**Kick-off: VTOL fixed-wing delivery drone**

An island health service wants to fly medicines out from the mainland. It will run the aircraft with its own crews and mend them itself, so whatever breaks on a bad landing must be exchangeable in the field with hand tools. We build 100 a year.

The aircraft takes off and lands vertically and cruises on a wing. What it must do:

- Carry a 3 kg parcel, 240 x 120 x 110 mm, loaded by hand and kept dry.
- Reach islands 45 km away and return on one charge: 90 km, with four minutes of hover in all and a tenth of the charge left. Cruise at 18 m/s or more.
- Stand safely on pads that slope by up to 8 degrees.
- Weigh 13.5 kg ready to fly, without the parcel.
- Span at most 4 m; stand at most 0.8 m high, to fit the shelters.
- Travel in a van with no piece over 2.0 x 1.3 m in plan. Two people rig it in 15 minutes.
- Take 3 g in gusts.
- Work in rain and salt spray, from -15 to 40 °C.

It runs at 44.4 V on the customer's lithium-ion packs, two in series: 22.2 V, 25 Ah, 2.5 kg and 200 x 64 x 92 mm each. It keeps in touch by direct radio, cellular and satellite. A person on the ground must be able to cut all power from outside.

Our shop mills, turns, routes, laser-cuts, bends, vacuum-forms and prints in several plastics. Suppliers cast, forge, mould, stamp, extrude, spin, weld and assemble boards. We neither laminate composites nor buy them laminated to our drawings.

## Design

**What the route asks for**

I expect 15.4 kg empty, so I size everything for 18.4 kg with the parcel, or 181 N. In cruise at 21 m/s the dynamic pressure is 270 Pa. The wing has 0.96 m², which needs a lift coefficient of 181 / (270 x 0.96) = 0.70. At a lift-to-drag ratio of 11 the drag is 16 N.

Cruise power is 16 x 21 = 336 W. Through a 70 per cent propeller and an 85 per cent drive that is 12.7 A, or 13 A with the electronics. Hover takes about 58 A: four rotors at 515 W, with 80 per cent left after motor and controller. A plain multicopter would run the packs down to their last tenth in 23 minutes, about 25 km at 18 m/s, so the wing is essential.

**Lift and cruise kept apart**

Tilting the drives would save motors, but the tilt joints would carry thrust in every transition. A tail-sitter would turn the parcel on end and stand badly on a slope. I choose four fixed lift rotors on two booms and one tractor propeller. Nothing tilts, and each drive suits one job.

Each lift rotor is 660 mm across. An even share of 45 N needs 335 W ideally, or about 515 W at a figure of merit of 0.65. At 3,250 rpm that is 1.5 N m. The centre of gravity lies ahead of the rotors' middle, so the front pair needs about 1.6 N m against a rating of 1.7. Thrust grows with speed squared: at 4,200 rpm it is 1.67 times hover. The motors drive directly, and their own ball bearings take the thrust. All rotors lean inward by 6 degrees, so that thrust helps the propellers' drag in yaw.

The cruise propeller, 381 mm across, turns between the front rotors with about 25 mm to each disc. Neither can grow much unless the booms, 1,100 mm apart, move outward. It needs 336 / 0.7 = 480 W, or 0.65 N m at 7,000 rpm; the motor is rated at 0.8.

**Bending from tip to tip**

At 3 g each outer panel lifts 166 N, centred 530 mm from its root: 88 N m. A milled 7075 joiner carries this between square carbon tubes. Its I-section peaks at about 155 MPa.

The centre spar, 22 mm square with 2 mm walls, sees about 213 N m in the middle. Divided by 979 mm³ that is 218 MPa, before the booms' weight relieves it. It runs unbroken through both booms and the spine, because a joint here would sit at the highest moment.

The booms are aluminium box, 40 x 50 x 0.8 mm. A front rotor at full thrust, 76 N at 0.4 m, puts about 14 MPa into its arm. Round tube would need shaped seats under every motor; box gives flat ones. A 3 mm plate backs the wall, so the motor screws clamp only metal.

**A pod that lands on its belly**

The parcel lies near the centre of gravity, which it moves by only about 7 mm. The packs go in the nose, and the avionics behind balance them. Legs would add drag and break first. Two foam strips under the pod take the landing instead. The long one is about 97 mm wide under the centre of gravity, which stands highest, some 270 mm up, without the parcel: atan(48 / 270) is about 10 degrees, less what the foam gives. Cut from 10 mm sheet, its edges would reach some 22 mm past their seat on the belly and bend, and the seat alone gives atan(26 / 270), or 5.5 degrees. Both strips are therefore cut from 25 mm sheet and hollowed to the belly out to their edges. Under the centre of gravity three plywood ribs a side carry the load from the thin shell into rails and floor.

A side hatch has its sill level with the floor. Inside its frame the opening is 272 x 156 mm. Two hinges and one catch must press the seal all round, so the hatch is formed from 3 mm sheet where the shells use 1.5.

**Skins without laminates**

A moulded sandwich would be lighter, but we cannot get one. Each family therefore takes the process that suits its shape:

The wing is 0.8 mm plywood, laser-cut, bent hot over a form and bonded to 2 mm ribs and spruce stringers. Plywood bends one way only, so the panels taper in straight lines and a formed polycarbonate cap covers the sharp nose.

The pod is doubly curved. Its halves are vacuum-formed ASA, split on the centre plane so that they leave a hollow tool.

Thirty-eight different nylon pieces, among them spine, couplers, fins and tailplane, are sintered from powder. At 100 aircraft a year, moulds for all of them make no sense. Sintering allows closed shapes but needs ways out for the powder.

**Control surfaces from one profile**

Ailerons, elevator and rudder share one extruded ASA section, which reaches 60 mm behind its hinge, on a 10 mm carbon tube. Together they use 2.16 m an aircraft. The elevator is the hardest to move: 0.041 m² x 270 Pa x 25 mm is 0.28 N m at a force coefficient of one. Its servo gives 0.93 N m rated through a taller horn.

Frost matters here. A free nylon tailplane would shrink by 691 x 0.00011 x 40 = 3 mm between 20 and -20 °C, while the carbon tube hardly changes. The elevator therefore has 2 mm of play at each end.

**A tail under the height limit**

One fin with all the area would be tall. I divide it between a central fin, a ventral one and two end plates, and the aircraft stands 692 mm high. About 0.2 m² of fins can give 54 N sideways; I use 70 N. Over 0.99 m that puts 108 MPa into the 30 x 28 mm carbon tail tube.

**Pieces that come off**

Each arm carries its motor and speed controller, and leaves with two screws and one plug. A differently placed key on each coupler stops arms being swapped. An outer panel slides off after one bolt, and its plug mates by itself. The tail has a clamp screw and a cross pin. Packs are reached by taking off the nose cowl, held by two quarter-turn latches.

**Power and leads**

The packs feed a loop plug on the pod's right flank, then a 175 A fuse and a power board in the spine. Pulling the loop cuts everything. With the rotors turning, though, a hand must go in beneath them. A latching contactor in the packs' lead must cut the power from a wing tip, outside the discs, and no single short in its control lead may open it in flight. Its type, its place and the control circuit out to the tip have still to be worked out. All drives at peak draw about 165 A. Behind the main fuse alone a shorted controller lead could burn, so each of the five has its own 40 A fuse on the power board, above the 33 A that a lift drive draws at its peak. The avionics have a second feed from ahead of the main fuse, so a blown fuse leaves the control surfaces working. Leads climb inside the pylon and run through the ribs to the booms; the tail servos' leads run in the tail tube, and two antenna leads under it. Both circuit boards get a protective acrylic coating, with their contacts masked; pod, nacelle and the servo bays of ailerons and elevator drain.

**Order of assembly**

The power board goes into the spine first, then the spars, ribs, leads, skins and booms. Nacelle, arms and tail follow. The pod is built separately and bolted up from above with four M5 screws, before the spine's lid closes. The outer panels, packs and cowls come next; propellers follow, and the loop plug is last.

**Check against the brief**

Parcel size: met; 240 x 120 mm passes the 272 x 156 mm opening. Whether the parcel stays dry is to be tested. Payload: to be tested, as 3 kg takes the front lift motors to 1.6 of their 1.7 N m. Range: (22.5 - 3.9) Ah / 13 A is 1.43 hours, about 108 km; to be tested. Cruise speed: 21 m/s by calculation, to be tested. Slope: to be tested; a stiff pad would stand on about 10 degrees, and foam and shell will take some of the 2 degrees in hand. Span, 3.54 m of 4, and height, 0.69 m of 0.8: met. Van: met; the core is 1.73 x 1.15 m without arms, panels and tail, against 2.0 x 1.3 m. Rigging time: to be tested. Gust load: the joiner holds on paper, as 7075-T6 yields at about 500 MPa. The centre spar's 218 MPa has still to be compared with the compressive strength that the tube's supplier states, and a proof load must confirm the whole wing. Rain, salt, frost and heat: to be tested. Field repair: partly missed; propellers, arms, outer panels and tail change with hand tools, but the belly strips and pod shells are bonded, and so are the nylon couplers in the booms, which must become exchangeable too. The strips must be screwed on, and the whole pod must change by its four M5 screws, with a plug on every lead. Still to be worked out are a hold for the strips' screws behind the thin shell, heads that stay clear of the ground when the foam is squeezed, plugs where a hand can reach them, and a fastening for the couplers that hand tools can undo. Supply voltage, 2 x 22.2 = 44.4 V, and three links, each with its modem and antenna: met. Outside cut-off: missed; the loop plug can be reached safely only with the rotors at rest.

Empty mass: missed, by about 1.9 kg. That is the price of wood, sheet and nylon, and it also costs range. No cheap change saves that much, so I ask the health service: will 15.4 kg do, plus what the changes below add?

Other weak spots remain. The front lift motors have little continuous torque in reserve; it must be worked out again with the mass of the changes, and above 1.7 N m stronger motors are needed. With only one outer panel fitted the aircraft tips, so the second person or a trestle must hold it. Whether a controller's fuse clears a shorted lead before the main fuse blows is to be tested.

**Still open**

The model that follows lacks these changes, and they add mass.

- Release waits for the wing-tip cut-off, strips that are screwed on, a pod and couplers that change in the field, the centre spar's strength, the front motors' torque, and the answer on mass.
- It also waits for every test named above, made with these changes aboard.

design.py (build123d, millimetres) builds the pieces and their assembly, and ends with product, the parts list, where each made piece names the folder of its shop programs. Its other words: bodies: what moves as one, the first standing still; joins: how the copies of a body hold; joints: a tree, each at 0 in the pose drawn; stops: copies that meet at the end of a range; loops: pins that close a linkage; followers: pushed along until they touch; cables: drawn only; order: each copy with the way it comes from, and how far; show: about six seconds of the product at work; carries: the load of its use; yearly: how many are made in a year; spec: the ratings, loads, sizes and flows of such a product; drives: what moves each axis; tools: tool points with their payload; balances: it walks, flies, swims or balances. Part 1 of 5:

FILE: design.py
"""VTOL fixed-wing delivery drone: four lift rotors on two booms, a tractor propeller, a cargo pod under a pylon, a triple fin.

x runs aft from the wing's root leading edge, y to the right wing, z up from the belly strips.
"""
import functools
import math

from build123d import *


# ---------------------------------------------------------------- sizes
LEFT, RIGHT = -1, 1
SIDES = (LEFT, RIGHT)
UPPER, LOWER = 1, -1
SEAM = 0.09  # half the bond line between two shells
FIT = 0.2  # play a side round printed spigots

# Formed nose caps and pod shells are drawn with an even wall; off the tool they lie within 0.2 of it
WING_Z, INCIDENCE, DIHEDRAL = 374, 2, 5
ROOT_CHORD, TIP_CHORD, TIP_SWEEP = 330, 160, 80
WING_THICK, WING_CAMBER = 0.12, 0.02  # NACA 2412
SKIN, SKIN_FRONT, RIB_T = 0.8, 0.03, 2  # the skins start at 3 per cent of the chord
CAP_SHEET, CAP_WALL, CAP_REAR = 0.6, 0.43, 0.08  # the nose cap laps over both skins, back to 8 per cent
STRINGER, STRINGER_LENGTHS = (3, 5), {"short": 500, "middle": 670, "long": 1172}
EDGE_STRIP, EDGE_STRIP_LENGTH, EDGE_STRIP_AT = (6, 15), 490, 266  # from and to, ahead of the trailing edge
CENTRE_STRINGERS = [(UPPER, u) for u in (0.27, 0.41, 0.545, 0.67, 0.82)] + [(LOWER, u) for u in (0.27, 0.545, 0.82)]  # face and fraction of the chord
OUTER_STRINGERS = {"short": [(UPPER, 0.72), (LOWER, 0.77)], "middle": [(UPPER, 0.56)], "long": [(UPPER, 0.2), (UPPER, 0.39), (LOWER, 0.39)]}
PANEL_START, PANEL_LENGTH, TIP_T, TIP_PLUG, LEAD_HOLE, DRAIN = 6, 1198, 6, 7, 8, 4
SPAR_X, SPAR_Z, SPAR_BORE, CENTRE_SPAR, OUTER_SPAR = 112, 3.5, 18, 22, 20  # square carbon tubes
REAR_SPAR_X, REAR_SPAR_Z, TIP_SPAR_X, TUBE_D, TUBE_BORE = 235, 5, 131, 10, 8  # round carbon tubes
CENTRE_RIBS = (30.1, 155, 280, 405, 529.9)  # outer faces
PLAIN_RIBS, RIB_WAY, LAMP_WAY = (-650, -480, 120), (148, 4, 10), (141.5, 3.5, 4)  # along the aileron's hinge; x, z and height of the leads' ways
OUTER_SPAR_SPAN, TIP_SPAR_SPAN = (2, 692), (330, 1198)
JOINER, JOINER_REACH, JOINER_FLANGE, JOINER_WEB, JOINER_SOLID = 17.8, 200, 1.6, 1.5, 30
WING_BOLT_IN, WING_BOLT_SEAT, SADDLE_LENGTH, SADDLE_LOW = 20, 24, 30, -5.5
DOWEL_D, DOWEL_PLAY, DOWEL_LENGTH, DOWEL_OUT = 8, 0.15, 40, 24
POWER_WAY, COAX_WAY, SIGNAL_WAY = (62, 3, 18), (160, 3, 10), (200, 5, 16)  # x, z and diameter of the cable ways
WING_PLUG_NOSE, WING_PLUG_BODY, PLUG_REACH = 12, 15, 9  # the plugs of panels and tail mate as these slide home
AILERON_AT, AILERON_DROOP, AILERON_SERVO_AT = 825, 3.3, -100
LAMP_X, LAMP_Z, LAMP = 156, 2, (90, 14, 3.5)
GNSS_X, GNSS_Y, GNSS_Z = 146, 430, 421
PITOT_AT, PITOT_X, PITOT_Z, PITOT_DIP, PITOT_D, PITOT_LENGTH, PITOT_SEAT, PITOT_LEAD_X = 510, 121, -23, 3.7, 10, 370, 30, 180

# In their frames y is the hinge line, x points aft and z to the horn
FLAP_CHORD, FLAP_NOSE, FLAP_WALL, FLAP_EDGE = 60, 12, 1, 1.2
AILERON_LENGTH, ELEVATOR_LENGTH, RUDDER_LENGTH = 600, 687, 271
AILERON_THROW, TAIL_THROW = 20, 25
COVE, WEB_T, HINGE_END_T, HINGE_PLAY = 8, 2, 4, 1
HINGE_EYE, HINGE_BUSH, HINGE_TANG, HINGE_SLOT, ELEVATOR_LUG = 15, (10.05, 12), (32, 7), (5, 9), 182  # bush: bore and outside; tang: length and height; slot: width and depth
ELEVATOR_PLAY, ELEVATOR_SLOT, ELEVATOR_TUBE = 2, 6, 697  # end play, slot width and tube length: room for the nylon tailplane to shrink in frost
SERVO = (30, 35, 10)  # wing servo with a 25-tooth spline
SERVO_X, SERVO_AXIS_X, SERVO_Z, SERVO_LUG, SERVO_ARM = -44, -52, 2, 18.5, 22
SERVO_BAY, SERVO_BAY_Z, COVER_T, COVER_SCREW = (48, 63), (-6, 10), 1, (-26, 26)
ARM_Y, BALL_W, HORN, TALL_HORN, LINK_SHANK, ROD_GAP = 22, 5, 24, 34, 15, 8

BOOM_Y, BOOM_Z, BOOM_W, BOOM_H, BOOM_WALL, BOOM_R = 550, 365, 40, 50, 0.8, 4
BOOM_FRONT, BOOM_REAR, CANT = -28, 403, 6
FLANGE, SLEEVE, SLEEVE_WALL, SPIGOT, BONDED_SPIGOT, SPIGOT_WALL = 6, 22, 2, 56, 40, 1.8
LOCKS, LOCK_HOLE = ((11, UPPER), (43, LOWER)), 9  # x and wall of an arm's two screws
LOCK_LAND = (18, 3, 2)  # length of the land at each screw, its lead-in, and how deep it follows the bore's corners
ARM_KEYS, ARM_SLOT = (-12, -4, 4, 12), (10, 4)  # y of each station's key; length and width of its slot
FRONT_ROTOR_X, REAR_ROTOR_X, MOTOR_BACK, MOUNT_LENGTH, KEY_HOLE = -435, 750, 40, 62, 8
MOTOR_PLATE, ARM_PLUG_D, ARM_PLUG_LENGTH, ARM_PLUG_Z = (36, 32, 3), 18, 28, -4
MOTOR_PLUG_AT, MOTOR_PLUG_D, MOTOR_PLUG_H = 56, 16, 9  # inboard of the motor
FRONT_ARM = BOOM_FRONT - FLANGE - FRONT_ROTOR_X + MOTOR_BACK
REAR_ARM = REAR_ROTOR_X + MOTOR_BACK - BOOM_REAR - FLANGE
ARM_LENGTHS = (FRONT_ARM, FRONT_ARM, REAR_ARM, REAR_ARM)  # front left, front right, rear left, rear right
BOOM_NOSE, BOOM_TAIL = 40, 75
LIFT_BOLTS, LIFT_D, LIFT_H, SHAFT_RELIEF = 32, 80, 34, 12  # motor base: 4 x M4 on a 32 circle
ROTOR_D, ROTOR_PITCH, HUB_D, HUB_H, HUB_SCREWS, HUB_PILOT, HUB_PLATE = 660, 216, 34, 8, 18, 10, 2  # 26 x 8.5 inch; 2 x M3 at 18
ROTOR_ANGLES = (57, 109, -14, 99)  # front left, front right, rear left, rear right
ESC, ESC_SCREWS, ESC_BACK = (70, 30, 14), 56, 180
WHIP_X, WHIP_LENGTH, WHIP_LEAN, SMA, SMA_HOLE, SMA_NUT_T = 122, 243, 7, 6.35, 6.5, 2  # SMA, 1/4-36

SPINE_W, SPINE_WALL, SPINE_FRONT, SPINE_REAR, SPINE_LOW, SPINE_TOP, SPINE_R = 56, 1.6, -45, 334, 329, 400, 4
SOCKET_WEBS, POWDER_HOLE, POWDER_Z = (241, 308), 8, (323, 370)  # x of the two bulkheads round the tail tube's socket, and their two holes
NACELLE_TOP, NACELLE_WALL, FIREWALL_X, FIREWALL_T, FIREWALL_SCREWS, CRUISE_Z = 391, 1.3, -407, 3, 38, 363
GUSSET, MOTOR_ROOM, GUARD, NACELLE_GROMMET = (12, 14), 45, (-396.5, -352, 339.5), (SPINE_FRONT - 4, 0, 369)  # gusset: from the axis, and deep; guard: x from, x to and z
LID_SPAN, LID_W, LID_T, LID_OPENINGS, LID_OPENING_W = (-24, 234), 55, 1.5, ((-18, 93), (134, 228)), 43
LID_SCREWS, GASKET, GASKET_GAP = [(LID_SPAN[0] + 5 + 62 * k, side * 24.5) for k in range(5) for side in SIDES], 1.5, 1
TRAY_SPAN, TRAY_Z, TRAY_TOP, TRAY_T, TRAY_BEND = (-379, -53), 328, 342, 0.8, 1
TRAY_SCREWS = [(x, y) for x in (-368, -216, -64) for y in (-20, 20)]
CRUISE_ESC_X, CRUISE_BOLTS, CRUISE_SHAFT, CRUISE_SEAT = -270, 30, 8, 9  # motor face: 4 x M4 on a 30 circle
CRUISE_D, CRUISE_PITCH, CRUISE_HUB = 381, 305, 12  # 15 x 12 inch
SPINNER_D, SPINNER_LENGTH, SPINNER_TIP, SPINNER_BULGE, SPINNER_BORE, SPINNER_RECESS, SPINNER_THREAD = 40, 47, 4, 85, 30, 8, 24
SPANNER_HOLE = 3
VOLTS = 44.4  # two 6S packs in series
SWITCH_X, SWITCH_Z, SWITCH = 195, 332, (9, 20)
POWER_BOARD, POWER_BOARD_AT, POWER_BOARD_HOLES, BOARD_T = (88, 42), (33, 0, 339), (78, 32), 1.6
POWER_INLET = (17, 12)
DRIVE_FUSE, DRIVE_FUSE_Y = (3.2, 10, 3.2), 14.5  # one beside each drive's plug
POWER_PLUGS = {"cruise": (-31, 0), "front left": (-20, 0), "front right": (-9, 0), "rear left": (2, 0), "rear right": (29, 0), "avionics": (39, 0)}

PYLON_TOP, PYLON_NOSE, PYLON_WALL, PYLON_SLOT = 316, 58, 1.3, (40, 96, 6)
PYLON_ROWS = ((316, 17, 334, 28), (304, 14, 336, 28), (293, 8, 340, 29), (283, -2, 347, 32), (274, -16, 357, 38), (266, -19, 359, 45), (257, -19, 359, 51))  # z, front, rear, half width
PYLON_FLANGE, PYLON_FLANGE_T = (-18, 360, 50), 1  # front, rear and half width of the foot that is bonded to the pod
PYLON_BOLTS = [(x, y) for x in (85, 222) for y in (-14, 14)]  # 4 x M5
PYLON_HOLE, PYLON_FLOAT = 5.8, 1.6  # ISO 273 coarse; the rear seats and holes of the spine are slots, so much longer than wide
PYLON_SEAT, PYLON_WEB, PYLON_SPIGOT, BEAM_NUT = 332, 8, (9, 3), (6.5, 5.5)  # z of the bolts' washers
PILLAR_D, POWER_RISER_D, SIGNAL_RISER, LOOM_Z = 11, 12, (160, 14, 18), 223
POD_NOSE, POD_TAIL, POD_NOSE_Z, POD_TAIL_Z, POD_BOTTOM, POD_TOP = -374, 777, 123, 146, 6, 276
POD_HALF = 110
POD_RUNS = {"top": (414, 437, 2.6), "bottom": (250, 477, 2.9), "side": (340, 447, 2.6)}  # length of the nose's ellipse, length and power of the tail's curve
POD_SHEET, POD_WALL, POD_INSET, COWL_INSET = 1.5, 1.02, 1.2, 1.35
FRONT_SEAM, REAR_SEAM, RING_BAND, RING_WALL = -100, 386, 11, 1.2
LATCHES, BEZEL, STUD_D, RECEPTACLE = ((-130, 139), (416, 145)), (40, 27, 3.5), 6, (9, 9)
SEAM_STRIP_W = 14  # of the skins' plywood
SEAM_STRIPS = {"nose": (-288, POD_NOSE + 12, FRONT_SEAM - RING_BAND - 1), "tail": (REAR_SEAM + RING_BAND + 1, POD_TAIL - 40, REAR_SEAM + RING_BAND + 1)}  # x where each starts on the back, turns, and ends on the belly
BAFFLE_X, BAFFLE_Z, BAFFLE_ARCH, BAFFLE_T = -146, 179, 290, 1
POD_DRAINS, DRAIN_Y = {"nose": -121, "middle": 220, "tail": 412}, 14
SCOOP = ((-288, 243), (-263, 202), (-181, 214), (-150, 270))  # its edge in the side view; it lies across the nose's crown
SCOOP_RAMP = ((-315, 212, 62), (-285, 224, 64), (-255, 234, 69), (-225, 237, 82), (-195, 227, 124), (-165, 211, 190))  # x, crown and half width of the floor's elliptic section
SCOOP_ARCH, SCOOP_LIP, SCOOP_RAKE = 60, (-190, 219), 30  # half height of that section; x and z of the mouth's corners, and its lean
SCOOP_WALL, SCOOP_LAP = 1.5, 7
VENT_X, VENT_PITCH, VENT_COUNT, VENT_Z, VENT_ROWS, VENT, VENT_SLANT = 506, 15, 4, 143, 30, (26, 6), 65
STRIPS, STRIP_T = ((-120, 140), (301, 406)), 25  # thick enough to lie on the belly out to their edges
STRIP_WIDTHS, STRIP_R = ((60, 100), (60, 60)), 10  # at front and rear: widest under the centre of gravity, to stand on a slope of 10 degrees
FEED_AT, FEED_D = (418, -16), 10
BULKHEADS, BULKHEAD_T = (-33, 330), 4  # the pod's inside
BELLY_RIBS, BELLY_RIB_SPAN = (108, 120, 132), (10, 65)  # x of those on each side; from and to, off the centre plane
DECK_Z, DECK_T, RAIL_Y, RAIL_T, RAIL_LOW, RAIL_SPAN = 60, 3, 35, 4, 31, (-232, 575)
BEAM_Z, BEAM_T, BEAM_W, TENON, BEAM_WEB, BEAM_TABS = 254, 6, 72, 30, (4, 20), (10, 150, 290)
KEEL_T, KEEL_TENON, PACK_STOP = 3, 10, (64, 12, 4)
PACK, PACK_STRAPS, CARGO, CARGO_STRAPS, CARGO_W, STRAP = (200, 64, 92), (-190, -62), (165, 0, 123), (95, 235), 130, (20, 1)
PANEL_Z, FUSE_Y, PACK_SOCKET_Y, MAIN_SOCKET_Y, PANEL_SCREWS, PANEL_UNIT = 198, -52, 7, 63, 40, (56, 24, 24)  # on the front bulkhead
PACK_PLUG, PACK_PLUG_Y, LEAD_PLUG, PLUG_IN = (24, 18, 22), 13, (10, 22), 10
MAIN_PLUG_D, MAIN_PLUG_Y, MAIN_PLUG_NOSE = 20, 104, 14  # outside the pod's right flank
AUTOPILOT_X, AUTOPILOT, DAMPER = 364, (44, 94, 30), (14, 14, 5)
AVIONICS_BOARD, AVIONICS_BOARD_AT, AVIONICS_BOARD_HOLES = (100, 100), (462, 0, 72), (90, 90)
AVIONICS_PLUGS = {"power": (-27, -44), "right wing": (-6, -44), "tail": (12, -44), "feed": (28, -44), "left wing": (-27, 44), "computer": (-8, 44), "switch": (6, 44), "autopilot": (-44, 0)}
SHELF, SHELF_X, SHELF_Z, SHELF_T, SHELF_POSTS = (150, 116), 470, 123, 2, (124, 104)
MODEM, MODEM_SCREWS = (56, 40, 16), 44
MODEM_AT = {"Radio modem": (435, -26), "Cellular modem": (505, -26), "Satellite modem": (505, 26), "Link computer": (435, 26)}
HATCH_X, HATCH_Z, HATCH_R, HATCH_GAP, HATCH_LAP, HATCH_LIP = (20, 310), (54, 228), 20, 0.6, 9, 9  # on the right side; its sill is level with the floor
HATCH_SHEET, HATCH_WALL = 3, 2.25  # stiff enough to hold its seal down between hinges and catch
HATCH_SEAL, SEAL_SEAT = (6, 4), 5  # soft foam tape, squeezed by nearly a third; its seat lies so far under the flank
HATCH_HINGES, HATCH_SWING, KNUCKLE_UP, LEAF, KNUCKLE, HINGE_PIN = (85, 245), 95, 5.5, (40, 24, 3), (10, 24), 3
CATCH_Z, CATCH_HOLE, CATCH_SHAFT, CATCH_SQUARE, CATCH_BUSH, CATCH_CAM, SEAL_CORD, SEAL_GAP = 201, 14, 10, 7, (-5.8, 3), (-13.3, -5.9), 2.5, 1.9
CATCH_TURN, CATCH_LUG, CATCH_R, CATCH_SCREW_Z = 90, (2.8, 40, 1.5), 10, -11.3  # lug: width, angle and depth in the bush; lug and detent run on one circle
DETENT, DETENT_BALL, DETENT_LIFT, DETENT_SLOPE = (4, 5), 3, 0.6, 40

TAIL_Z, TAIL_TUBE_D, TAIL_TUBE_BORE, TAIL_TUBE_SPAN = 348, 30, 28, (240, 1255)
HUB_FRONT, HUB_SIDE, HUB_R, NECK_D, CLAMP_LENGTH, CLAMP_D, CLAMP_EAR, CLAMP_SCREW_Z, CLAMP_SLIT, TAIL_PIN_X = 1161, 36, 5, 33, 32, 38, (14, 41), 29, 3, 1215
CLAMP_BORE, TAIL_PIN_SEAT = NECK_D + 0.15, HUB_SIDE / 2 - 1
TAIL_KEY, TAIL_PLUG_D, TAIL_PLUG_NOSE, TAIL_PLUG_BODY, TAIL_PLUG_IN, TAIL_SOCKET = (30, 3), 24, 18, 8, 2, 15  # the key clocks the tail before its plug meets the socket
TAIL_THICK, TAIL_WALL, FIN_EDGE, FIN_SPAR_X, FIN_SPAR_SPAN, FIN_WAY_X = 0.1, 0.8, 1420, 1278, (233, 593), 1316
FIN_ROWS = ((366, 1169), (653, 1252), (667, 1257), (679, 1266), (688, 1281), (692, 1300))  # z, leading edge
VENTRAL_ROWS = ((330, 1170), (207, 1248), (198, 1255), (190, 1264), (184, 1276), (181, 1290))
FIN_RIBS, VENTRAL_RIBS, TAILPLANE_RIBS = (483, 573), (253,), (95, ELEVATOR_LUG, 235)
RUDDER_Z, RUDDER_SERVO_Z, ELEVATOR_SERVO_Y = 507, 438, 148
TAILPLANE_X, TAILPLANE_Z, TAILPLANE_CHORD, TAILPLANE_HALF, TAILPLANE_SPAR_X, TAILPLANE_WAY_X = 1340, 342, 205, 350, 1404, 1441
PLATE_Z, PLATE_LEAD, PLATE_T, PLATE_SCREWS = (243, 546), (1412, 1409), 2, (1389, 1463)
MAST_X, MAST_UP, MAST_DOWN, TIES = 810, 50, 38, (480, 690)

# ---------------------------------------------------------------- frames
WING = Pos(0, 0, WING_Z) * Rot(0, INCIDENCE, 0)
WING_ROOT = BOOM_Y + BOOM_W / 2
CENTRE_START, CENTRE_LENGTH = SPINE_W / 2 + FIT, BOOM_Y - BOOM_W / 2 - SPINE_W / 2 - 2 * FIT
PANEL = {side: WING * Pos(0, side * WING_ROOT, 0) * Rot(side * DIHEDRAL, 0, 0) for side in SIDES}
EDGE_SWEEP = math.degrees(math.atan((ROOT_CHORD - TIP_CHORD - TIP_SWEEP) / PANEL_LENGTH))
HINGE_X = TAILPLANE_X + TAILPLANE_CHORD - FLAP_CHORD
DECK_TOP, POWER_RISER = DECK_Z + DECK_T, (POWER_BOARD_AT[0] + POWER_INLET[0], POWER_INLET[1])
ALONG_X, ALONG_Y = Rot(0, 90, 0), Rot(-90, 0, 0)
ON_EDGE = Rot(90, 0, 0)  # a flat piece stood up across y: its y points up, its thickness toward -y
UPSIDE_DOWN = Rot(180, 0, 0)
RIB_INSET, WING_EDGE = SKIN + 2 * SEAM, 2 * (SKIN + SEAM)
# The outer ribs stand square to the aileron's hinge: one at each end hinge, one on each side of the servo bay
END_RIB, BAY_RIB = AILERON_LENGTH / 2 + HINGE_PLAY + HINGE_END_T + SEAM + RIB_T / 2, SERVO_BAY[1] / 2 + SEAM + RIB_T / 2
OUTER_RIBS = sorted((*PLAIN_RIBS, -END_RIB, END_RIB, AILERON_SERVO_AT - BAY_RIB, AILERON_SERVO_AT + BAY_RIB))
AILERON_LUG = AILERON_SERVO_AT + BAY_RIB + RIB_T / 2 + SEAM + HINGE_END_T / 2


def chord_at(s):
    return ROOT_CHORD + (TIP_CHORD - ROOT_CHORD) * s / PANEL_LENGTH


def lead_at(s):
    return TIP_SWEEP * s / PANEL_LENGTH


def aileron_frame(side):
    """An aileron's hinge in its panel."""
    edge = lead_at(AILERON_AT) + chord_at(AILERON_AT)
    return Pos(edge, side * AILERON_AT, 0) * Rot(0, 0, side * EDGE_SWEEP) * Rot(0, AILERON_DROOP, 0) * Pos(-FLAP_CHORD, 0, 0)


def spot(frame, x=0.0, y=0.0, z=0.0):
    return (frame * Pos(x, y, z)).position


def way(frame, x, y, z):
    return (spot(frame, x, y, z) - frame.position).normalized()


ELEVATOR = Pos(HINGE_X, 0, TAILPLANE_Z)
RUDDER = Pos(FIN_EDGE - FLAP_CHORD, 0, RUDDER_Z) * ALONG_Y
PITOT = Pos(PITOT_X, -PITOT_AT, PITOT_Z) * Rot(0, -PITOT_DIP, 0) * ALONG_X
CRUISE = Pos(FIREWALL_X, 0, CRUISE_Z) * Rot(0, -90, 0)


# ---------------------------------------------------------------- outlines and bodies
def block(x, y, z):
    """A box between three pairs of limits."""
    low = [min(v) for v in (x, y, z)]
    return Solid.make_box(*(abs(v[1] - v[0]) for v in (x, y, z)), Plane(low))


def peg(frame, d, start, end):
    """A cylinder along a frame's z."""
    return Solid.make_cylinder(d / 2, abs(end - start), Plane(frame * Pos(0, 0, min(start, end))))


def remove(*solids):
    for solid in solids:
        add(solid, mode=Mode.SUBTRACT)


def mirrored(piece):
    with BuildPart() as part:
        add(piece.mirror(Plane.XZ))
    return part.part


def shifted(points, by):
    """A line of points, moved to its right."""
    out = []
    for k, (x, z) in enumerate(points):
        (xa, za), (xb, zb) = points[max(k - 1, 0)], points[min(k + 1, len(points) - 1)]
        step = math.hypot(xb - xa, zb - za)
        out.append((x + by * (zb - za) / step, z - by * (xb - xa) / step))
    return out


def above(points, level):
    """The part of an arch that lies over a level."""
    kept = [k for k, p in enumerate(points) if p[1] > level]

    def crossing(k, other):
        if not 0 <= other < len(points):
            return []
        (xa, za), (xb, zb) = points[k], points[other]
        return [(xa + (xb - xa) * (level - za) / (zb - za), level)]

    return crossing(kept[0], kept[0] - 1) + points[kept[0]:kept[-1] + 1] + crossing(kept[-1], kept[-1] + 1)


def foil_z(u, face, thick=WING_THICK, camber=WING_CAMBER):
    """Height of a four-digit NACA section at the fraction u of a unit chord."""
    half = 5 * thick * (0.2969 * math.sqrt(u) - 0.126 * u - 0.3516 * u**2 + 0.2843 * u**3 - 0.1036 * u**4)
    mean = camber * (0.8 * u - u * u) / 0.16 if u < 0.4 else camber * (0.2 + 0.8 * u - u * u) / 0.36
    return mean + face * half


def foil_points(chord, face, inset=0.0, thick=WING_THICK, camber=WING_CAMBER, edge=WING_EDGE):
    """One face of a section from nose to tail, inset from its outside."""
    us = [(1 - math.cos(math.pi * k / 400)) / 2 for k in range(401)]
    fine = shifted([(u * chord, face * foil_z(u, face, thick, camber) * chord + u * edge / 2) for u in us], inset)
    fine[0] = (inset, -1e-9)
    if not edge:
        fine[-1] = (fine[-1][0], min(fine[-1][1], -1e-9))
    fine = above(fine, 0)
    return [(fine[i][0], face * fine[i][1]) for i in (round(k * (len(fine) - 1) / 24) for k in range(25))]


def closed(first, second):
    """Two splines, closed by lines where their ends don't meet."""
    edges = [Edge.make_spline(line, parameters=list(range(len(line)))) for line in (first, second)]
    return Wire(edges + [Edge.make_line(first[k], second[k]) for k in (0, -1) if (first[k] - second[k]).length > 1e-4])


def wing_body(start, end, inset=0.0, taper=True):
    def section(s):
        chord, lead = (chord_at(s), lead_at(s)) if taper else (ROOT_CHORD, 0)
        return closed(*([Vector(lead + x, s, z) for x, z in foil_points(chord, face, inset)] for face in (UPPER, LOWER)))

    return Solid.make_loft([section(start), section(end)], ruled=True)


def wing_point(s, u, face, inset=0.0, taper=True, side=RIGHT):
    """A point at the fraction u of the chord, inset square to the wing's face."""
    chord, lead = (chord_at(s), lead_at(s)) if taper else (ROOT_CHORD, 0)
    on = lambda v: Vector(lead + v * chord, side * s, foil_z(v, face) * chord + face * v * WING_EDGE / 2)
    along = (on(u + 1e-5) - on(max(u - 1e-5, 0))).normalized() if u else Vector(0, 0, face)
    return on(u) + Vector(along.Z, 0, -along.X) * face * inset


def skin(face, start, end, taper=True):
    us = [SKIN_FRONT + (1 - SKIN_FRONT) * (k / 24) ** 1.8 for k in range(25)]
    return Solid.make_loft([closed(*([wing_point(s, u, face, inset, taper) for u in us] for inset in (0, SKIN))) for s in (start, end)], ruled=True)


def skin_z(x, s, face, inset=0.0):
    """Height of an outer panel's face over its chord plane."""
    return wing_point(s, (x - lead_at(s)) / chord_at(s), face).Z - face * inset


def tail_section(plane, lead, edge, inset=0.0, thick=TAIL_THICK):
    """A symmetric section in a plane, its chord along that plane's x."""
    points = foil_points(edge - lead, UPPER, inset, thick=thick, camber=0, edge=0 if inset else FLAP_EDGE)
    return closed(*([plane.from_local_coords((lead + x, face * z)) for x, z in points] for face in (UPPER, LOWER)))


@functools.cache
def pod_line(name, inset):
    """The pod's back, belly or flank: an elliptic nose, a straight, and a pointed tail."""
    nose, tail, power = POD_RUNS[name]
    front, full, rear = {"top": (POD_NOSE_Z, POD_TOP, POD_TAIL_Z), "bottom": (POD_NOSE_Z, POD_BOTTOM, POD_TAIL_Z), "side": (0, POD_HALF, 0)}[name]
    turns = [k * math.pi / 600 for k in range(301)]
    points = [(POD_NOSE + nose * (1 - math.cos(t)), front + (full - front) * math.sin(t)) for t in turns]
    points += [(POD_TAIL - tail * (1 - k / 300), full + (rear - full) * (k / 300) ** power) for k in range(301)]
    return shifted(points, -inset if name == "bottom" else inset)


def pod_at(x, inset=0.0):
    """Middle height, half height and half width of the pod's elliptic section."""
    def read(name):
        line = pod_line(name, inset)
        (xa, va), (xb, vb) = next(pair for pair in zip(line, line[1:]) if pair[1][0] >= x)
        return va + (vb - va) * (x - xa) / (xb - xa)

    top, bottom = read("top"), read("bottom")
    return (top + bottom) / 2, (top - bottom) / 2, read("side")


def pod_y(x, z, inset=0.0):
    middle, high, wide = pod_at(x, inset)
    return wide * math.sqrt(max(1 - ((z - middle) / high) ** 2, 0))


def pod_z(x, y, inset=0.0):
    middle, high, wide = pod_at(x, inset)
    return middle + high * math.sqrt(1 - (y / wide) ** 2)


def pod_frame(x, z, side):
    """A frame on the pod's flank: x aft, z outward."""
    on = lambda dx, dz: Vector(x + dx, side * pod_y(x + dx, z + dz), z + dz)
    aft, up = on(1, 0) - on(-1, 0), on(0, 1) - on(0, -1)
    return Location(Plane(on(0, 0), aft.normalized(), side * up.cross(aft).normalized()))


def pod_loft(xs, inset):
    sections = []
    for x in xs:
        middle, high, wide = pod_at(x, inset)
        sections.append(Wire([Edge.make_ellipse(high, wide, Plane((x, 0, middle), (0, 0, 1), (1, 0, 0)))]))
    return Solid.make_loft(sections)


@functools.cache
def pod_body(inset=0.0):
    """The whole pod, its sections closer together toward the nose."""
    start, end = POD_NOSE + inset + 0.05, POD_TAIL - 3 - 1.6 * inset
    return pod_loft([start + (end - start) * (1 - math.cos(k / 48 * math.pi * 0.7)) / (1 - math.cos(math.pi * 0.7)) for k in range(49)], inset)


def pod_slice(start, end, inset):
    return pod_loft([start + (end - start) * k / 8 for k in range(9)], inset)


def pylon_section(z, front, rear, half):
    """The pylon's plan: a round nose, parallel flanks and a pointed tail."""
    tail, turns = 2 * PYLON_NOSE, [k * math.pi / 12 for k in range(7)]
    edges = []
    for side in SIDES:
        nose = [Vector(front + PYLON_NOSE * (1 - math.cos(t)), side * half * math.sin(t), z) for t in turns]
        run = [Vector(rear - tail * (1 - k / 6), side * (1 + (half - 1) * (1 - (k / 6) ** 2.2)), z) for k in range(7)]
        edges += [Edge.make_spline(nose, [Vector(0, side * half, 0), Vector(PYLON_NOSE, 0, 0)], parameters=turns, scale=False), Edge.make_line(nose[-1], run[0]), Edge.make_spline(run)]
    return Wire(edges + [Edge.make_line((rear, -1, z), (rear, 1, z))])


def rounded_section(x, wide, low, high, r):
    with BuildSketch(Plane.YZ.offset(x)) as outline:
        with Locations((0, (low + high) / 2)):
            RectangleRounded(wide, high - low, r)
    return outline.sketch.face()


def boom_section(x, inset=0.0):
    return rounded_section(x, BOOM_W - 2 * inset, inset - BOOM_H / 2, BOOM_H / 2 - inset, max(BOOM_R - inset, 1))


def insert_hole(frame, d, length):
    """The seat of a heat-set insert under a frame's origin, with room for the screw's tip."""
    return peg(frame, d + 1, -length - 2.5, 0.5)


# ---------------------------------------------------------------- wing
def aileron_gap():
    with BuildSketch() as gap:
        with Locations(Pos(spot(aileron_frame(RIGHT), 40 - COVE).X, spot(aileron_frame(RIGHT), 40 - COVE).Y) * Rot(0, 0, EDGE_SWEEP)):
            RectangleRounded(80, AILERON_LENGTH + 2 * (HINGE_PLAY + HINGE_END_T + FIT), 0.5)
    return gap.sketch


def servo_window():
    centre = spot(aileron_frame(RIGHT), SERVO_X, AILERON_SERVO_AT, SERVO_BAY_Z[1] - 1)
    with BuildSketch() as window:
        with Locations(Pos(centre.X, centre.Y) * Rot(0, 0, EDGE_SWEEP)):
            RectangleRounded(SERVO_BAY[0] + 0.8, SERVO_BAY[1] + 0.8, 3.4)
    return window.sketch


@functools.cache
def make_right_upper_skin():
    with BuildPart() as part:
        add(skin(UPPER, PANEL_START, PANEL_LENGTH))
        extrude(aileron_gap(), 40, both=True, mode=Mode.SUBTRACT)
        extrude(servo_window(), 40, both=True, mode=Mode.SUBTRACT)
    return part.part


@functools.cache
def make_right_lower_skin():
    with BuildPart() as part:
        add(skin(LOWER, PANEL_START, PANEL_LENGTH))
        extrude(aileron_gap(), 40, both=True, mode=Mode.SUBTRACT)
        with Locations(spot(aileron_frame(RIGHT), SERVO_X, AILERON_SERVO_AT)):  # drains the servo bay
            Hole(DRAIN / 2, 40)
    return part.part


def make_left_upper_skin():
    return mirrored(make_right_upper_skin())


def make_left_lower_skin():
    with BuildPart() as part:
        add(mirrored(make_right_lower_skin()))
        with Locations((PITOT_LEAD_X, -PITOT_AT)):
            Hole(LEAD_HOLE / 2, 40)
    return part.part


def gnss_hole(side):
    return GNSS_X, GNSS_Y - CENTRE_START if side == RIGHT else CENTRE_START + CENTRE_LENGTH - GNSS_Y


def centre_upper_skin(side):
    with BuildPart() as part:
        add(skin(UPPER, 0, CENTRE_LENGTH, taper=False))
        with Locations(gnss_hole(side)):
            Hole(LEAD_HOLE / 2, 40)
    return part.part


def make_left_centre_skin():
    return centre_upper_skin(LEFT)


def make_right_centre_skin():
    return centre_upper_skin(RIGHT)


def make_lower_centre_skin():
    with BuildPart() as part:
        add(skin(LOWER, 0, CENTRE_LENGTH, taper=False))
    return part.part


def cap_frame(side):
    """An outer nose cap's rear edge runs along this frame's y."""
    root, tip = (wing_point(s, CAP_REAR, UPPER) for s in (0, PANEL_LENGTH))
    return Pos(root.X, 0, 0) * Rot(0, 0, -side * math.degrees(math.atan((tip.X - root.X) / PANEL_LENGTH)))


def nose_line(s, inset, taper, rear=CAP_REAR + 0.02, side=RIGHT):
    """From the lower face round the nose to the upper one."""
    return [wing_point(s, rear * (k / 10) ** 2, UPPER if k >= 0 else LOWER, inset, taper, side) for k in range(-10, 11)]


def nose_cap(start, end, taper):
    """Laps over both skins and closes the torsion box; x = 0 is its rear edge."""
    frame = cap_frame(RIGHT) if taper else Pos(CAP_REAR * ROOT_CHORD, 0, 0)
    shell = Solid.make_loft([closed(nose_line(s, -SEAM, taper), nose_line(s, -SEAM - CAP_WALL, taper)) for s in (start - 10, end + 10)], ruled=True)
    with BuildPart() as part:
        add(shell.moved(frame.inverse()))
        add(block((-40, 0), (start, end), (-30, 30)), mode=Mode.INTERSECT)
    return part.part


@functools.cache
def make_right_nose_cap():
    return nose_cap(PANEL_START, PANEL_LENGTH + 1, True)


def make_left_nose_cap():
    return mirrored(make_right_nose_cap())


def make_centre_nose_cap():
    return nose_cap(0, CENTRE_LENGTH, False)


def stringer(length):
    with BuildPart() as part:
        with BuildSketch():
            Rectangle(*STRINGER)
        extrude(amount=length)
    return part.part


def stringer_frame(face, u, side, end, taper=True):
    """At a stringer's outer end, z pointing inboard along it."""
    depth = SKIN + SEAM + STRINGER[1] / 2
    outer, inner, top = (wing_point(s, u, face, inset, taper, side) for s, inset in ((end, depth), (0, depth), (end, 0)))
    along = (inner - outer).normalized()
    return Location(Plane(outer, (top - outer).cross(along).normalized(), along))


def edge_strip_section():
    corners = [wing_point(0, 1 - back / ROOT_CHORD, face, SKIN + SEAM, False) for face, backs in ((UPPER, EDGE_STRIP), (LOWER, EDGE_STRIP[::-1])) for back in backs]
    with BuildSketch() as section:
        Polygon(*((p.X - ROOT_CHORD, p.Z) for p in corners), align=None)
    return section.sketch


def make_edge_strip():
    """The wedge between the skins at the trailing edge."""
    with BuildPart() as part:
        with BuildSketch(Plane.XZ):
            add(edge_strip_section())
        extrude(amount=EDGE_STRIP_LENGTH / 2, both=True)
    return part.part


def rib_frame(y, side=RIGHT):
    return aileron_frame(side) * Pos(0, side * y + RIB_T / 2, 0) * ON_EDGE


def pierce(frame, start, end):
    """Where a line meets the middle of a rib, in that rib's outline."""
    a, b = (spot(frame.inverse(), *p) for p in (start, end))
    return Vector(*tuple(a + (b - a) * ((RIB_T / 2 - a.Z) / (b.Z - a.Z)))[:2])


def rib_blank(frame, stringers, taper=True):
    """The wing's section inside its skins, with a notch for each stringer."""
    def line(s, face):
        chord, lead = (chord_at(s), lead_at(s)) if taper else (ROOT_CHORD, 0)
        return [(lead + x, s, z) for x, z in foil_points(chord, face, RIB_INSET)]

    near = (frame.position.Y - 20, frame.position.Y + 5)
    with BuildSketch() as blank:
        add(Face(closed(*([pierce(frame, a, b) for a, b in zip(*(line(s, face) for s in near))] for face in (UPPER, LOWER)))))
        for face, u in stringers:
            top, floor = (pierce(frame, *(wing_point(s, u, face, inset, taper) for s in near)) for inset in (0, RIB_INSET + STRINGER[1]))
            with Locations(Pos(floor) * Rot(0, 0, math.degrees(math.atan2(top.Y - floor.Y, top.X - floor.X)))):
                Rectangle(2 * STRINGER[1], STRINGER[0] + 0.3, align=(Align.MIN, Align.CENTER), mode=Mode.SUBTRACT)
    return blank.sketch


def make_centre_rib():
    with BuildPart() as part:
        with BuildSketch():
            add(rib_blank(ON_EDGE, CENTRE_STRINGERS, taper=False))
            with Locations((ROOT_CHORD, 0)):
                Rectangle(2 * (EDGE_STRIP[1] + 3), 40, mode=Mode.SUBTRACT)
            with Locations((SPAR_X, SPAR_Z)):
                RectangleRounded(CENTRE_SPAR + FIT, CENTRE_SPAR + FIT, 2, mode=Mode.SUBTRACT)
            with Locations((REAR_SPAR_X, REAR_SPAR_Z)):
                Circle((TUBE_D + FIT) / 2, mode=Mode.SUBTRACT)
            for (x, z, d), long, ahead in ((POWER_WAY, 38, 4), (COAX_WAY, 30, 6), (SIGNAL_WAY, 28, 3)):
                with Locations((x - ahead, z)):
                    SlotOverall(long, d + 4, mode=Mode.SUBTRACT)
        extrude(amount=RIB_T)
    return part.part


def outer_rib(k):
    """x = 0 on the aileron's hinge. Those ahead of the aileron end on its web."""
    y = OUTER_RIBS[k]
    frame = rib_frame(y)
    level = lambda x, z: Pos(pierce(frame, (x, 0, z), (x, 1, z))) * Rot(0, 0, AILERON_DROOP)
    s = spot(frame, *level(SPAR_X, SPAR_Z).position).Y
    passing = [line for name, lines in OUTER_STRINGERS.items() for line in lines if y < STRINGER_RIBS.get(name, PANEL_LENGTH)]
    with BuildPart() as part:
        with BuildSketch():
            add(rib_blank(frame, passing))
            with Locations((-COVE - WEB_T - SEAM if abs(y) < AILERON_LENGTH / 2 else FLAP_CHORD - EDGE_STRIP[1] - 3, 0)):
                Rectangle(100, 60, align=(Align.MIN, Align.CENTER), mode=Mode.SUBTRACT)
            if s < OUTER_SPAR_SPAN[1]:
                with Locations(level(SPAR_X, SPAR_Z)):
                    RectangleRounded(OUTER_SPAR + 2 * FIT, OUTER_SPAR + FIT, 1, mode=Mode.SUBTRACT)
            if s > TIP_SPAR_SPAN[0]:
                with Locations(level(TIP_SPAR_X, SPAR_Z)):
                    Circle(TUBE_D / 2 + FIT, mode=Mode.SUBTRACT)
            with Locations(level(*LAMP_WAY[:2])):
                Circle(LAMP_WAY[2] / 2, mode=Mode.SUBTRACT)
            if y <= -END_RIB:
                long = -level(*RIB_WAY[:2]).position.X - 32
                with Locations(level(RIB_WAY[0] + long / 2, RIB_WAY[1])):
                    SlotOverall(long, RIB_WAY[2], mode=Mode.SUBTRACT)
            if y == AILERON_SERVO_AT - BAY_RIB:
                with Locations((SERVO_X, SERVO_Z)):
                    Circle(LEAD_HOLE / 2, mode=Mode.SUBTRACT)
            with Locations(level(lead_at(s) + 0.11 * chord_at(s), 0.009 * chord_at(s))):
                SlotOverall(0.1 * chord_at(s), 0.045 * chord_at(s), mode=Mode.SUBTRACT)
        extrude(amount=RIB_T)
    return part.part


STRINGER_RIBS = {"short": -END_RIB, "middle": AILERON_SERVO_AT - BAY_RIB}  # the ribs that they end on; the long ones end at the tip


def stringer_end(name, face, u):
    if name not in STRINGER_RIBS:
        return PANEL_LENGTH - TIP_PLUG - 0.5
    frame = rib_frame(STRINGER_RIBS[name])
    return spot(frame, *tuple(pierce(frame, *(wing_point(s, u, face) for s in (0, PANEL_LENGTH))))[:2], RIB_T + 0.3).Y


def make_rib_a():
    return outer_rib(0)


def make_rib_b():
    return outer_rib(1)


def make_rib_c():
    return outer_rib(2)


def make_rib_d():
    return outer_rib(3)


def make_rib_e():
    return outer_rib(4)


def make_rib_f():
    return outer_rib(5)


def make_rib_g():
    return outer_rib(6)


def make_aileron_web():
    """The rear spar that closes the wing ahead of the aileron; its x runs outboard along the hinge."""
    frame, half = aileron_frame(RIGHT), AILERON_LENGTH / 2 + HINGE_PLAY + HINGE_END_T

    def height(y, face):
        z = 0
        for _ in range(3):
            p = spot(frame, -COVE, y, z)
            z += skin_z(p.X, p.Y, face, SKIN + SEAM) - p.Z
        return y, z

    with BuildPart() as part:
        with BuildSketch():
            with BuildLine():
                for face in (UPPER, LOWER):
                    ThreePointArc(*(height(y, face) for y in (-half, 0, half)))
                for y in (-half, half):
                    Line(height(y, UPPER), height(y, LOWER))
            make_face()
            with Locations((AILERON_LUG, 0)):
                Rectangle(HINGE_END_T + FIT, HINGE_TANG[1] + FIT, mode=Mode.SUBTRACT)
        extrude(amount=WEB_T)
    return part.part


def square_tube(side, length):
    with BuildPart() as part:
        with BuildSketch():
            RectangleRounded(side, side, (side - SPAR_BORE) / 2)
            Rectangle(SPAR_BORE, SPAR_BORE, mode=Mode.SUBTRACT)
        extrude(amount=length)
    return part.part


def round_tube(length, d=TUBE_D, bore=TUBE_BORE):
    with BuildPart() as part:
        with BuildSketch():
            Circle(d / 2)
            Circle(bore / 2, mode=Mode.SUBTRACT)
        extrude(amount=length)
    return part.part


def make_centre_spar():
    with BuildPart() as part:
        add(square_tube(CENTRE_SPAR, 2 * WING_ROOT))
        remove(*(peg(Pos(0, 0, z) * ALONG_Y, 4.5, -CENTRE_SPAR, 0) for z in (WING_BOLT_IN, 2 * WING_ROOT - WING_BOLT_IN)))
    return part.part


def joiner_outline():
    """Seen from ahead: each leg rises by half the dihedral, the inboard one toward -x."""
    half, kink = JOINER / 2, JOINER / 2 / math.cos(math.radians(DIHEDRAL / 2))
    low, high = (tuple(spot(Rot(0, 0, DIHEDRAL / 2), JOINER_REACH, y))[:2] for y in (-half, half))
    with BuildSketch() as outline:
        Polygon((-low[0], low[1]), (0, -kink), low, high, (0, kink), (-high[0], high[1]), align=None)
        chamfer([v for v in outline.vertices() if abs(v.X) > JOINER], 1.5)
    return outline.sketch


def joiner_pockets():
    length = JOINER_REACH - JOINER_SOLID - 6
    with BuildSketch() as pockets:
        with Locations(*(Rot(0, 0, turn) * Pos(JOINER_SOLID + length / 2, 0) for turn in (DIHEDRAL / 2, 180 - DIHEDRAL / 2))):
            SlotOverall(length, JOINER - 2 * JOINER_FLANGE)
    return pockets.sketch


JOINER_BOLT = Rot(0, 0, -DIHEDRAL / 2) * Pos(-WING_BOLT_IN, JOINER / 2, 0) * ALONG_Y


def make_wing_joiner():
    with BuildPart() as part:
        extrude(joiner_outline(), JOINER / 2, both=True)
        for face in (UPPER, LOWER):
            extrude(joiner_pockets().moved(Pos(0, 0, face * JOINER_WEB / 2)), JOINER, dir=(0, 0, face), mode=Mode.SUBTRACT)
        remove(peg(JOINER_BOLT, 4, -JOINER - 1, 1))
    return part.part


def make_wing_dowel():
    """Bonded in the root rib; its thinner end slides into the rear spar."""
    with BuildPart() as part:
        Cylinder((DOWEL_D - DOWEL_PLAY) / 2, DOWEL_OUT, align=(Align.CENTER, Align.CENTER, Align.MIN))
        add(peg(Pos(), DOWEL_D, DOWEL_OUT, DOWEL_LENGTH))
        ends = part.edges().filter_by(GeomType.CIRCLE).sort_by(Axis.Z)
        chamfer([ends[0], ends[-1]], 1)
    return part.part


@functools.cache
def make_right_root_rib():
    """Fills the dihedral's wedge against the boom, plugs the panel, and fairs the wing over the boom."""
    upright, world = Rot(-DIHEDRAL, 0, 0), PANEL[RIGHT].inverse()
    plug, dowel = PANEL_START + 6, upright * Pos(REAR_SPAR_X, 0, REAR_SPAR_Z) * ALONG_Y
    with BuildPart() as part:
        add(wing_body(-4, PANEL_START - SEAM))
        add(wing_body(PANEL_START - 1, plug, RIB_INSET + 0.1))
        remove(block((-10, 400), (-30, FIT), (-60, 60)).moved(upright), block((ROOT_CHORD - 8, 400), (-20, 20), (-20, 20)))
        remove(wing_body(PANEL_START - 1.5, plug + 1, RIB_INSET + 1.5).cut(block((SPAR_X - 13, SPAR_X + 13), (0, 20), (-30, 30)), block((REAR_SPAR_X - 8, REAR_SPAR_X + 8), (0, 20), (-30, 30)), block((290, 400), (0, 20), (-30, 30))))
        add(peg(dowel, 13, 4, DOWEL_LENGTH - DOWEL_OUT + 2))
        add(peg(upright * Pos(SIGNAL_WAY[0], 0, SIGNAL_WAY[1]) * ALONG_Y, SIGNAL_WAY[2] + 3.5, 4, WING_PLUG_BODY))
        cap = wing_body(FIT - BOOM_W, 3, 0.05, taper=False).moved(upright)
        add(cap & block((38, 172), (0, 2 * BOOM_Y), (BOOM_Z + BOOM_H / 2 + FIT, 500)).moved(world))
        with BuildSketch(Plane.XZ.offset(-OUTER_SPAR_SPAN[0])):
            with Locations((SPAR_X, SPAR_Z)):
                RectangleRounded(OUTER_SPAR + 0.3, OUTER_SPAR + 0.3, 1)
        extrude(amount=-20, mode=Mode.SUBTRACT)
        remove(block((SPAR_X - 9.3, SPAR_X + 9.3), (-2, 10), (SPAR_Z - 9.4, SPAR_Z + 9.4)))
        remove(peg(dowel, DOWEL_D + FIT, -1, DOWEL_LENGTH - DOWEL_OUT))
        remove(*(peg(upright * Pos(x, 0, z) * ALONG_Y, d, -0.5, 20) for x, z, d in (POWER_WAY, (COAX_WAY[0], 5, 20), (*SIGNAL_WAY[:2], SIGNAL_WAY[2] + 0.1))))
        bolt = upright * Pos(SPAR_X, -WING_BOLT_IN, WING_BOLT_SEAT)
        remove(peg(bolt, 4.5, -12, 0), peg(bolt, 9, 0, 10))
    return part.part


def make_left_root_rib():
    return mirrored(make_right_root_rib())


@functools.cache
def make_right_tip():
    lead, edge, face = TIP_SWEEP, TIP_SWEEP + TIP_CHORD, Plane.XZ.offset(-PANEL_LENGTH - SEAM)
    with BuildPart() as part:
        with BuildSketch(face):
            with BuildLine():
                Bezier((edge, 10), (lead + 50, 20), (lead - 1, 19), (lead - 1, 0))
                Bezier((lead - 1, 0), (lead - 1, -11), (lead + 50, -11), (edge - 40, -15))
                Polyline((edge - 40, -15), (edge, -15), (edge, 10))
            make_face()
        extrude(amount=-TIP_T)
        add(wing_body(PANEL_LENGTH - TIP_PLUG, PANEL_LENGTH + 1, RIB_INSET + 0.1) & block((0, edge - 18), (0, 2000), (-30, 30)))
        remove(wing_body(PANEL_LENGTH - TIP_PLUG - 1, PANEL_LENGTH + 0.5, RIB_INSET + 1.1).cut(block((TIP_SPAR_X - 7, TIP_SPAR_X + 7), (0, 2000), (-30, 30)), block((edge - 32, 400), (0, 2000), (-30, 30))))
        remove(peg(Pos(TIP_SPAR_X, 0, SPAR_Z) * ALONG_Y, TUBE_D + 0.3, PANEL_LENGTH - 10, TIP_SPAR_SPAN[1]))
        with BuildSketch(face.offset(-TIP_T)):
            with Locations((LAMP_X, LAMP_Z)):
                RectangleRounded(LAMP[0] + 2 * FIT, LAMP[1] + 2 * FIT, 4)
        extrude(amount=3, mode=Mode.SUBTRACT)
        remove(peg(Pos(LAMP_X, 0, LAMP_Z) * ALONG_Y, 5, PANEL_LENGTH - 10, PANEL_LENGTH + 10))
    return part.part


def make_left_tip():
    return mirrored(make_right_tip())


def make_tip_lamp():
    with BuildPart() as part:
        with BuildSketch():
            RectangleRounded(*LAMP[:2], 4)
        extrude(amount=LAMP[2])
        fillet(part.edges().group_by(Axis.Z)[-1], 0.5)
    return part.part


def make_pitot_mount():
    """Its foot lies over a rib."""
    with BuildPart() as part:
        with BuildSketch(Plane(PITOT * Rot(90, 0, 0))):
            with BuildLine():
                Polyline((0, 100), (0, 0), (7, 0), (7, 60))
                Spline((7, 60), (5.5, 82), (1.5, 99), tangents=((0, 1), (-0.4, 1)))
                Line((1.5, 99), (0, 100))
            make_face()
        revolve(axis=Axis(PITOT.position, way(PITOT, 0, 0, 1)))
        with BuildSketch(Plane.XY.offset(PITOT_Z + 4)):
            with Locations((PITOT_X + 42, -PITOT_AT)):
                SlotOverall(76, 13)
        extrude(amount=18)
        remove(wing_body(PITOT_AT - 30, PITOT_AT + 30).mirror(Plane.XZ).moved(Pos(0, 0, -SEAM)))
        remove(peg(PITOT, PITOT_D + FIT, -1, PITOT_SEAT), peg(PITOT, 7, 0, 62))
        remove(block((PITOT_X + PITOT_SEAT + 6, PITOT_LEAD_X + 5), (-PITOT_AT - 3, -PITOT_AT + 3), (PITOT_Z + 3, 10)))
    return part.part

def make_pitot():
    with BuildPart() as part:
        with BuildSketch(Plane.XZ):
            tip = PITOT_SEAT - PITOT_LENGTH
            Polygon((0, PITOT_SEAT), (PITOT_D / 2, PITOT_SEAT), (PITOT_D / 2, tip + 30), (3.5, tip + 24), (3.5, tip + 3), (1, tip), (1, tip + 10), (0, tip + 10), align=None)
        revolve(axis=Axis.Z)
    return part.part


def make_antenna_foot():
    foot = (WING.inverse() * Pos(spot(WING, GNSS_X, 0, 25).X, 0, GNSS_Z)).inverse()
    with BuildPart() as part:
        with BuildSketch(Plane.XZ):
            with BuildLine():
                Polyline((14, 0), (SMA_HOLE / 2, 0), (SMA_HOLE / 2, -2), (12, -2), (21, -34), (26, -34))
                RadiusArc((26, -34), (14, 0), 90)
            make_face()
        revolve(axis=Axis.Z)
        remove(wing_body(-40, 40, taper=False).moved(foot * Pos(0, 0, SEAM)))
    return part.part


# ---------------------------------------------------------------- control surfaces and their servos
def flap_section():
    """A bore in the nose for the carbon tube, and one cell behind it."""
    r = FLAP_NOSE / 2
    slope = (r - FLAP_EDGE / 2) / FLAP_CHORD
    with BuildSketch() as section:
        Circle(r)
        Polygon((0, -r), (FLAP_CHORD, -FLAP_EDGE / 2), (FLAP_CHORD, FLAP_EDGE / 2), (0, r), align=None)
        Circle(TUBE_D / 2 + 0.05, mode=Mode.SUBTRACT)
        with BuildSketch(mode=Mode.SUBTRACT) as cell:
            Polygon(*((x, face * (r - FLAP_WALL - slope * x)) for x, face in ((0, LOWER), (50, LOWER), (50, UPPER), (0, UPPER))), align=None)
            Circle(r, mode=Mode.SUBTRACT)
            fillet(cell.vertices().group_by(Axis.X)[0], 0.5)
    return section.sketch


def flap(length, lugs=(), wide=HINGE_SLOT[0]):
    """lugs: where the nose is slotted for a hinge."""
    deep = HINGE_SLOT[1]
    with BuildPart() as part:
        with BuildSketch(Plane.XZ):
            add(flap_section())
        extrude(amount=length / 2, both=True)
        for y in lugs:
            with Locations((0, y, 0)):
                Box(2 * deep, wide, 2 * FLAP_NOSE, mode=Mode.SUBTRACT)
    return part.part


def make_aileron():
    return flap(AILERON_LENGTH, [AILERON_LUG])


def make_elevator():
    return flap(ELEVATOR_LENGTH, [side * ELEVATOR_LUG for side in SIDES], ELEVATOR_SLOT)


def make_rudder():
    return flap(RUDDER_LENGTH)


def hinge_tube(length):
    """Runs through a surface's nose and into the bushes at its ends."""
    return length + 2 * (HINGE_PLAY + HINGE_END_T) - 1


def hinge_plate(front, high, faired):
    """An eye for a bush about z, on a neck that reaches forward; faired: it runs on to the trailing edge."""
    r = HINGE_EYE / 2
    with BuildPart() as part:
        with BuildSketch():
            Circle(r)
            Rectangle(front, high, align=(Align.MAX, Align.CENTER))
            if faired:
                Polygon((0, -r), (FLAP_CHORD, -FLAP_EDGE / 2), (FLAP_CHORD, FLAP_EDGE / 2), (0, r), align=None)
        extrude(amount=HINGE_END_T / 2, both=True)
    return part.part


def bush_seat(frame, low=-HINGE_END_T, high=HINGE_END_T):
    return peg(frame, HINGE_BUSH[1] + 0.1, low, high)


def make_hinge_end():
    """Bonded over its whole face to the rib beside it."""
    with BuildPart() as part:
        add(hinge_plate(COVE, FLAP_NOSE, True))
        remove(bush_seat(Pos()))
    return part.part


def make_hinge_lug():
    """The hinge beside the horn. Its tang passes through the web and is bonded along the servo bay's rib."""
    with BuildPart() as part:
        add(hinge_plate(COVE, FLAP_NOSE, False))
        Box(COVE + HINGE_TANG[0], HINGE_TANG[1], HINGE_END_T, align=(Align.MAX, Align.CENTER, Align.CENTER))
        chamfer(part.edges().group_by(Axis.X)[0], 0.8)
        remove(bush_seat(Pos()))
    return part.part


def horn(height):
    r = FLAP_NOSE / 2
    seat = lambda x: r - (r - FLAP_EDGE / 2) * x / FLAP_CHORD + SEAM
    with BuildPart() as part:
        with BuildSketch(Plane.XZ):
            Polygon((1, seat(1)), (26, seat(26)), (26, seat(26) + 1.2), (1, seat(1) + 1.2), align=None)
        extrude(amount=9, both=True)
        with BuildSketch(Plane.XZ):
            Polygon((1, seat(1) + 1), (22, seat(22) + 1), (3.5, height + 1.5), (-3.8, height - 1), align=None)
            with Locations((0, height)):
                Circle(4)
                Circle(1.5, mode=Mode.SUBTRACT)
        extrude(amount=2, both=True)
    return part.part


def make_horn():
    return horn(HORN)


def make_tall_horn():
    return horn(TALL_HORN)


SERVO_SCREWS = [(SERVO_X + side * SERVO_LUG, 0) for side in SIDES]
COVER_SCREWS = [(COVER_SCREW[0], side * COVER_SCREW[1]) for side in SIDES]


def make_servo_bay():
    low, high = SERVO_BAY_Z
    with BuildPart() as part:
        with BuildSketch(Plane.XY.offset(low)):
            with Locations((SERVO_X, 0)):
                RectangleRounded(*SERVO_BAY, 3)
        extrude(amount=high - low)
        with BuildSketch(Plane.XY.offset(low + 1)):
            with Locations((SERVO_X, 0)):
                RectangleRounded(SERVO_BAY[0] - 2.4, SERVO_BAY[1] - 2.4, 2)
        extrude(amount=high - low, mode=Mode.SUBTRACT)
        add(block((SERVO_X + SERVO_BAY[0] / 2 - 1, -COVE - WEB_T - SEAM), (-8, 8), (-4, 4)))
        for places, top in ((SERVO_SCREWS, SERVO_Z - 0.75), (COVER_SCREWS, high)):
            with Locations(*((x, y, top) for x, y in places)):
                Cylinder(3, top - low, align=(Align.CENTER, Align.CENTER, Align.MAX))
                Hole(0.85, 6.3)
        remove(peg(Pos(SERVO_X, 0, SERVO_Z) * ALONG_Y, LEAD_HOLE, -40, 40), peg(Pos(SERVO_X, 0, low), DRAIN, -1, 2))
    return part.part


def make_servo_cover():
    with BuildPart() as part:
        with BuildSketch():
            with Locations((SERVO_X, 0)):
                RectangleRounded(*SERVO_BAY, 3)
            with Locations((SERVO_AXIS_X, ARM_Y + 1)):
                RectangleRounded(26, 11, 2, mode=Mode.SUBTRACT)
            with Locations(*COVER_SCREWS):
                Circle(1.2, mode=Mode.SUBTRACT)
        extrude(amount=COVER_T)
    return part.part


def make_servo_case():
    """About its output axis, which is y."""
    with BuildPart() as part:
        with Locations((SERVO_X - SERVO_AXIS_X, 0, 0)):
            Box(*SERVO)
            fillet(part.edges().filter_by(Axis.Y), 1.5)
            Box(2 * SERVO_LUG + 6, 7, 1.5)
            with Locations(*((side * SERVO_LUG, 0, 1) for side in SIDES)):
                Hole(1.2, 2)
        remove(peg(ALONG_Y, 6.1, SERVO[1] / 2 - 6, SERVO[1]))
    return part.part


def make_servo_arm():
    with BuildPart() as part:
        with BuildSketch(Plane.XZ.offset(-ARM_Y)):
            Circle(4.5)
            Polygon((-4, 0), (4, 0), (2.8, SERVO_ARM), (-2.8, SERVO_ARM), align=None)
            with Locations((0, SERVO_ARM)):
                Circle(2.8)
                Circle(1, mode=Mode.SUBTRACT)
        extrude(amount=3.5)
        add(peg(ALONG_Y, 6, SERVO[1] / 2 - 5.9, ARM_Y - 1))
    return part.part


def make_link_ball():
    with BuildPart() as part:
        Sphere(2.4)
        Cylinder(1.7, BALL_W)
        Hole(1.05)
    return part.part


def make_link_eye():
    with BuildPart() as part:
        Cylinder(3.8, 2.6)
        add(peg(ALONG_X, 4.2, 3.2, LINK_SHANK))
        Sphere(2.45, mode=Mode.SUBTRACT)
        remove(peg(ALONG_X, 2, 5, LINK_SHANK))
    return part.part


def link_length(height):
    return math.hypot(SERVO_AXIS_X, height - SERVO_Z - SERVO_ARM)


def rod_length(height):
    return round(link_length(height) - 2 * ROD_GAP)


def pin(d, length, down=False):
    with BuildPart() as part:
        Cylinder(d / 2, length, align=(Align.CENTER, Align.CENTER, Align.MAX if down else Align.MIN))
        chamfer(part.edges().filter_by(GeomType.CIRCLE), d / 10)
    return part.part


# ---------------------------------------------------------------- booms and lift drives
LIFT_SCREWS = [tuple(spot(Rot(0, 0, 45 + 90 * k), LIFT_BOLTS / 2))[:2] for k in range(4)]
SPIGOT_INSET = BOOM_WALL + FIT


def box_tube(start, end):
    with BuildPart() as part:
        extrude(boom_section(start), end - start)
        extrude(boom_section(start, BOOM_WALL), end - start, mode=Mode.SUBTRACT)
    return part.part


def in_boom(x, z):
    """A place of the wing's section, in the boom's side view."""
    p = spot(WING, x, 0, z)
    return p.X, p.Z - BOOM_Z


def spar_window():
    with BuildSketch() as window:
        with Locations(Pos(*in_boom(SPAR_X, SPAR_Z)) * Rot(0, 0, -INCIDENCE)):
            RectangleRounded(CENTRE_SPAR + FIT, CENTRE_SPAR + FIT, 2.1)
    return window.sketch


BOOM_HOLES = [(*in_boom(x, z), d) for x, z, d in (POWER_WAY, COAX_WAY, SIGNAL_WAY, (REAR_SPAR_X, REAR_SPAR_Z, TUBE_D + FIT))]
WING_BOLT_X = in_boom(SPAR_X, 20)[0]
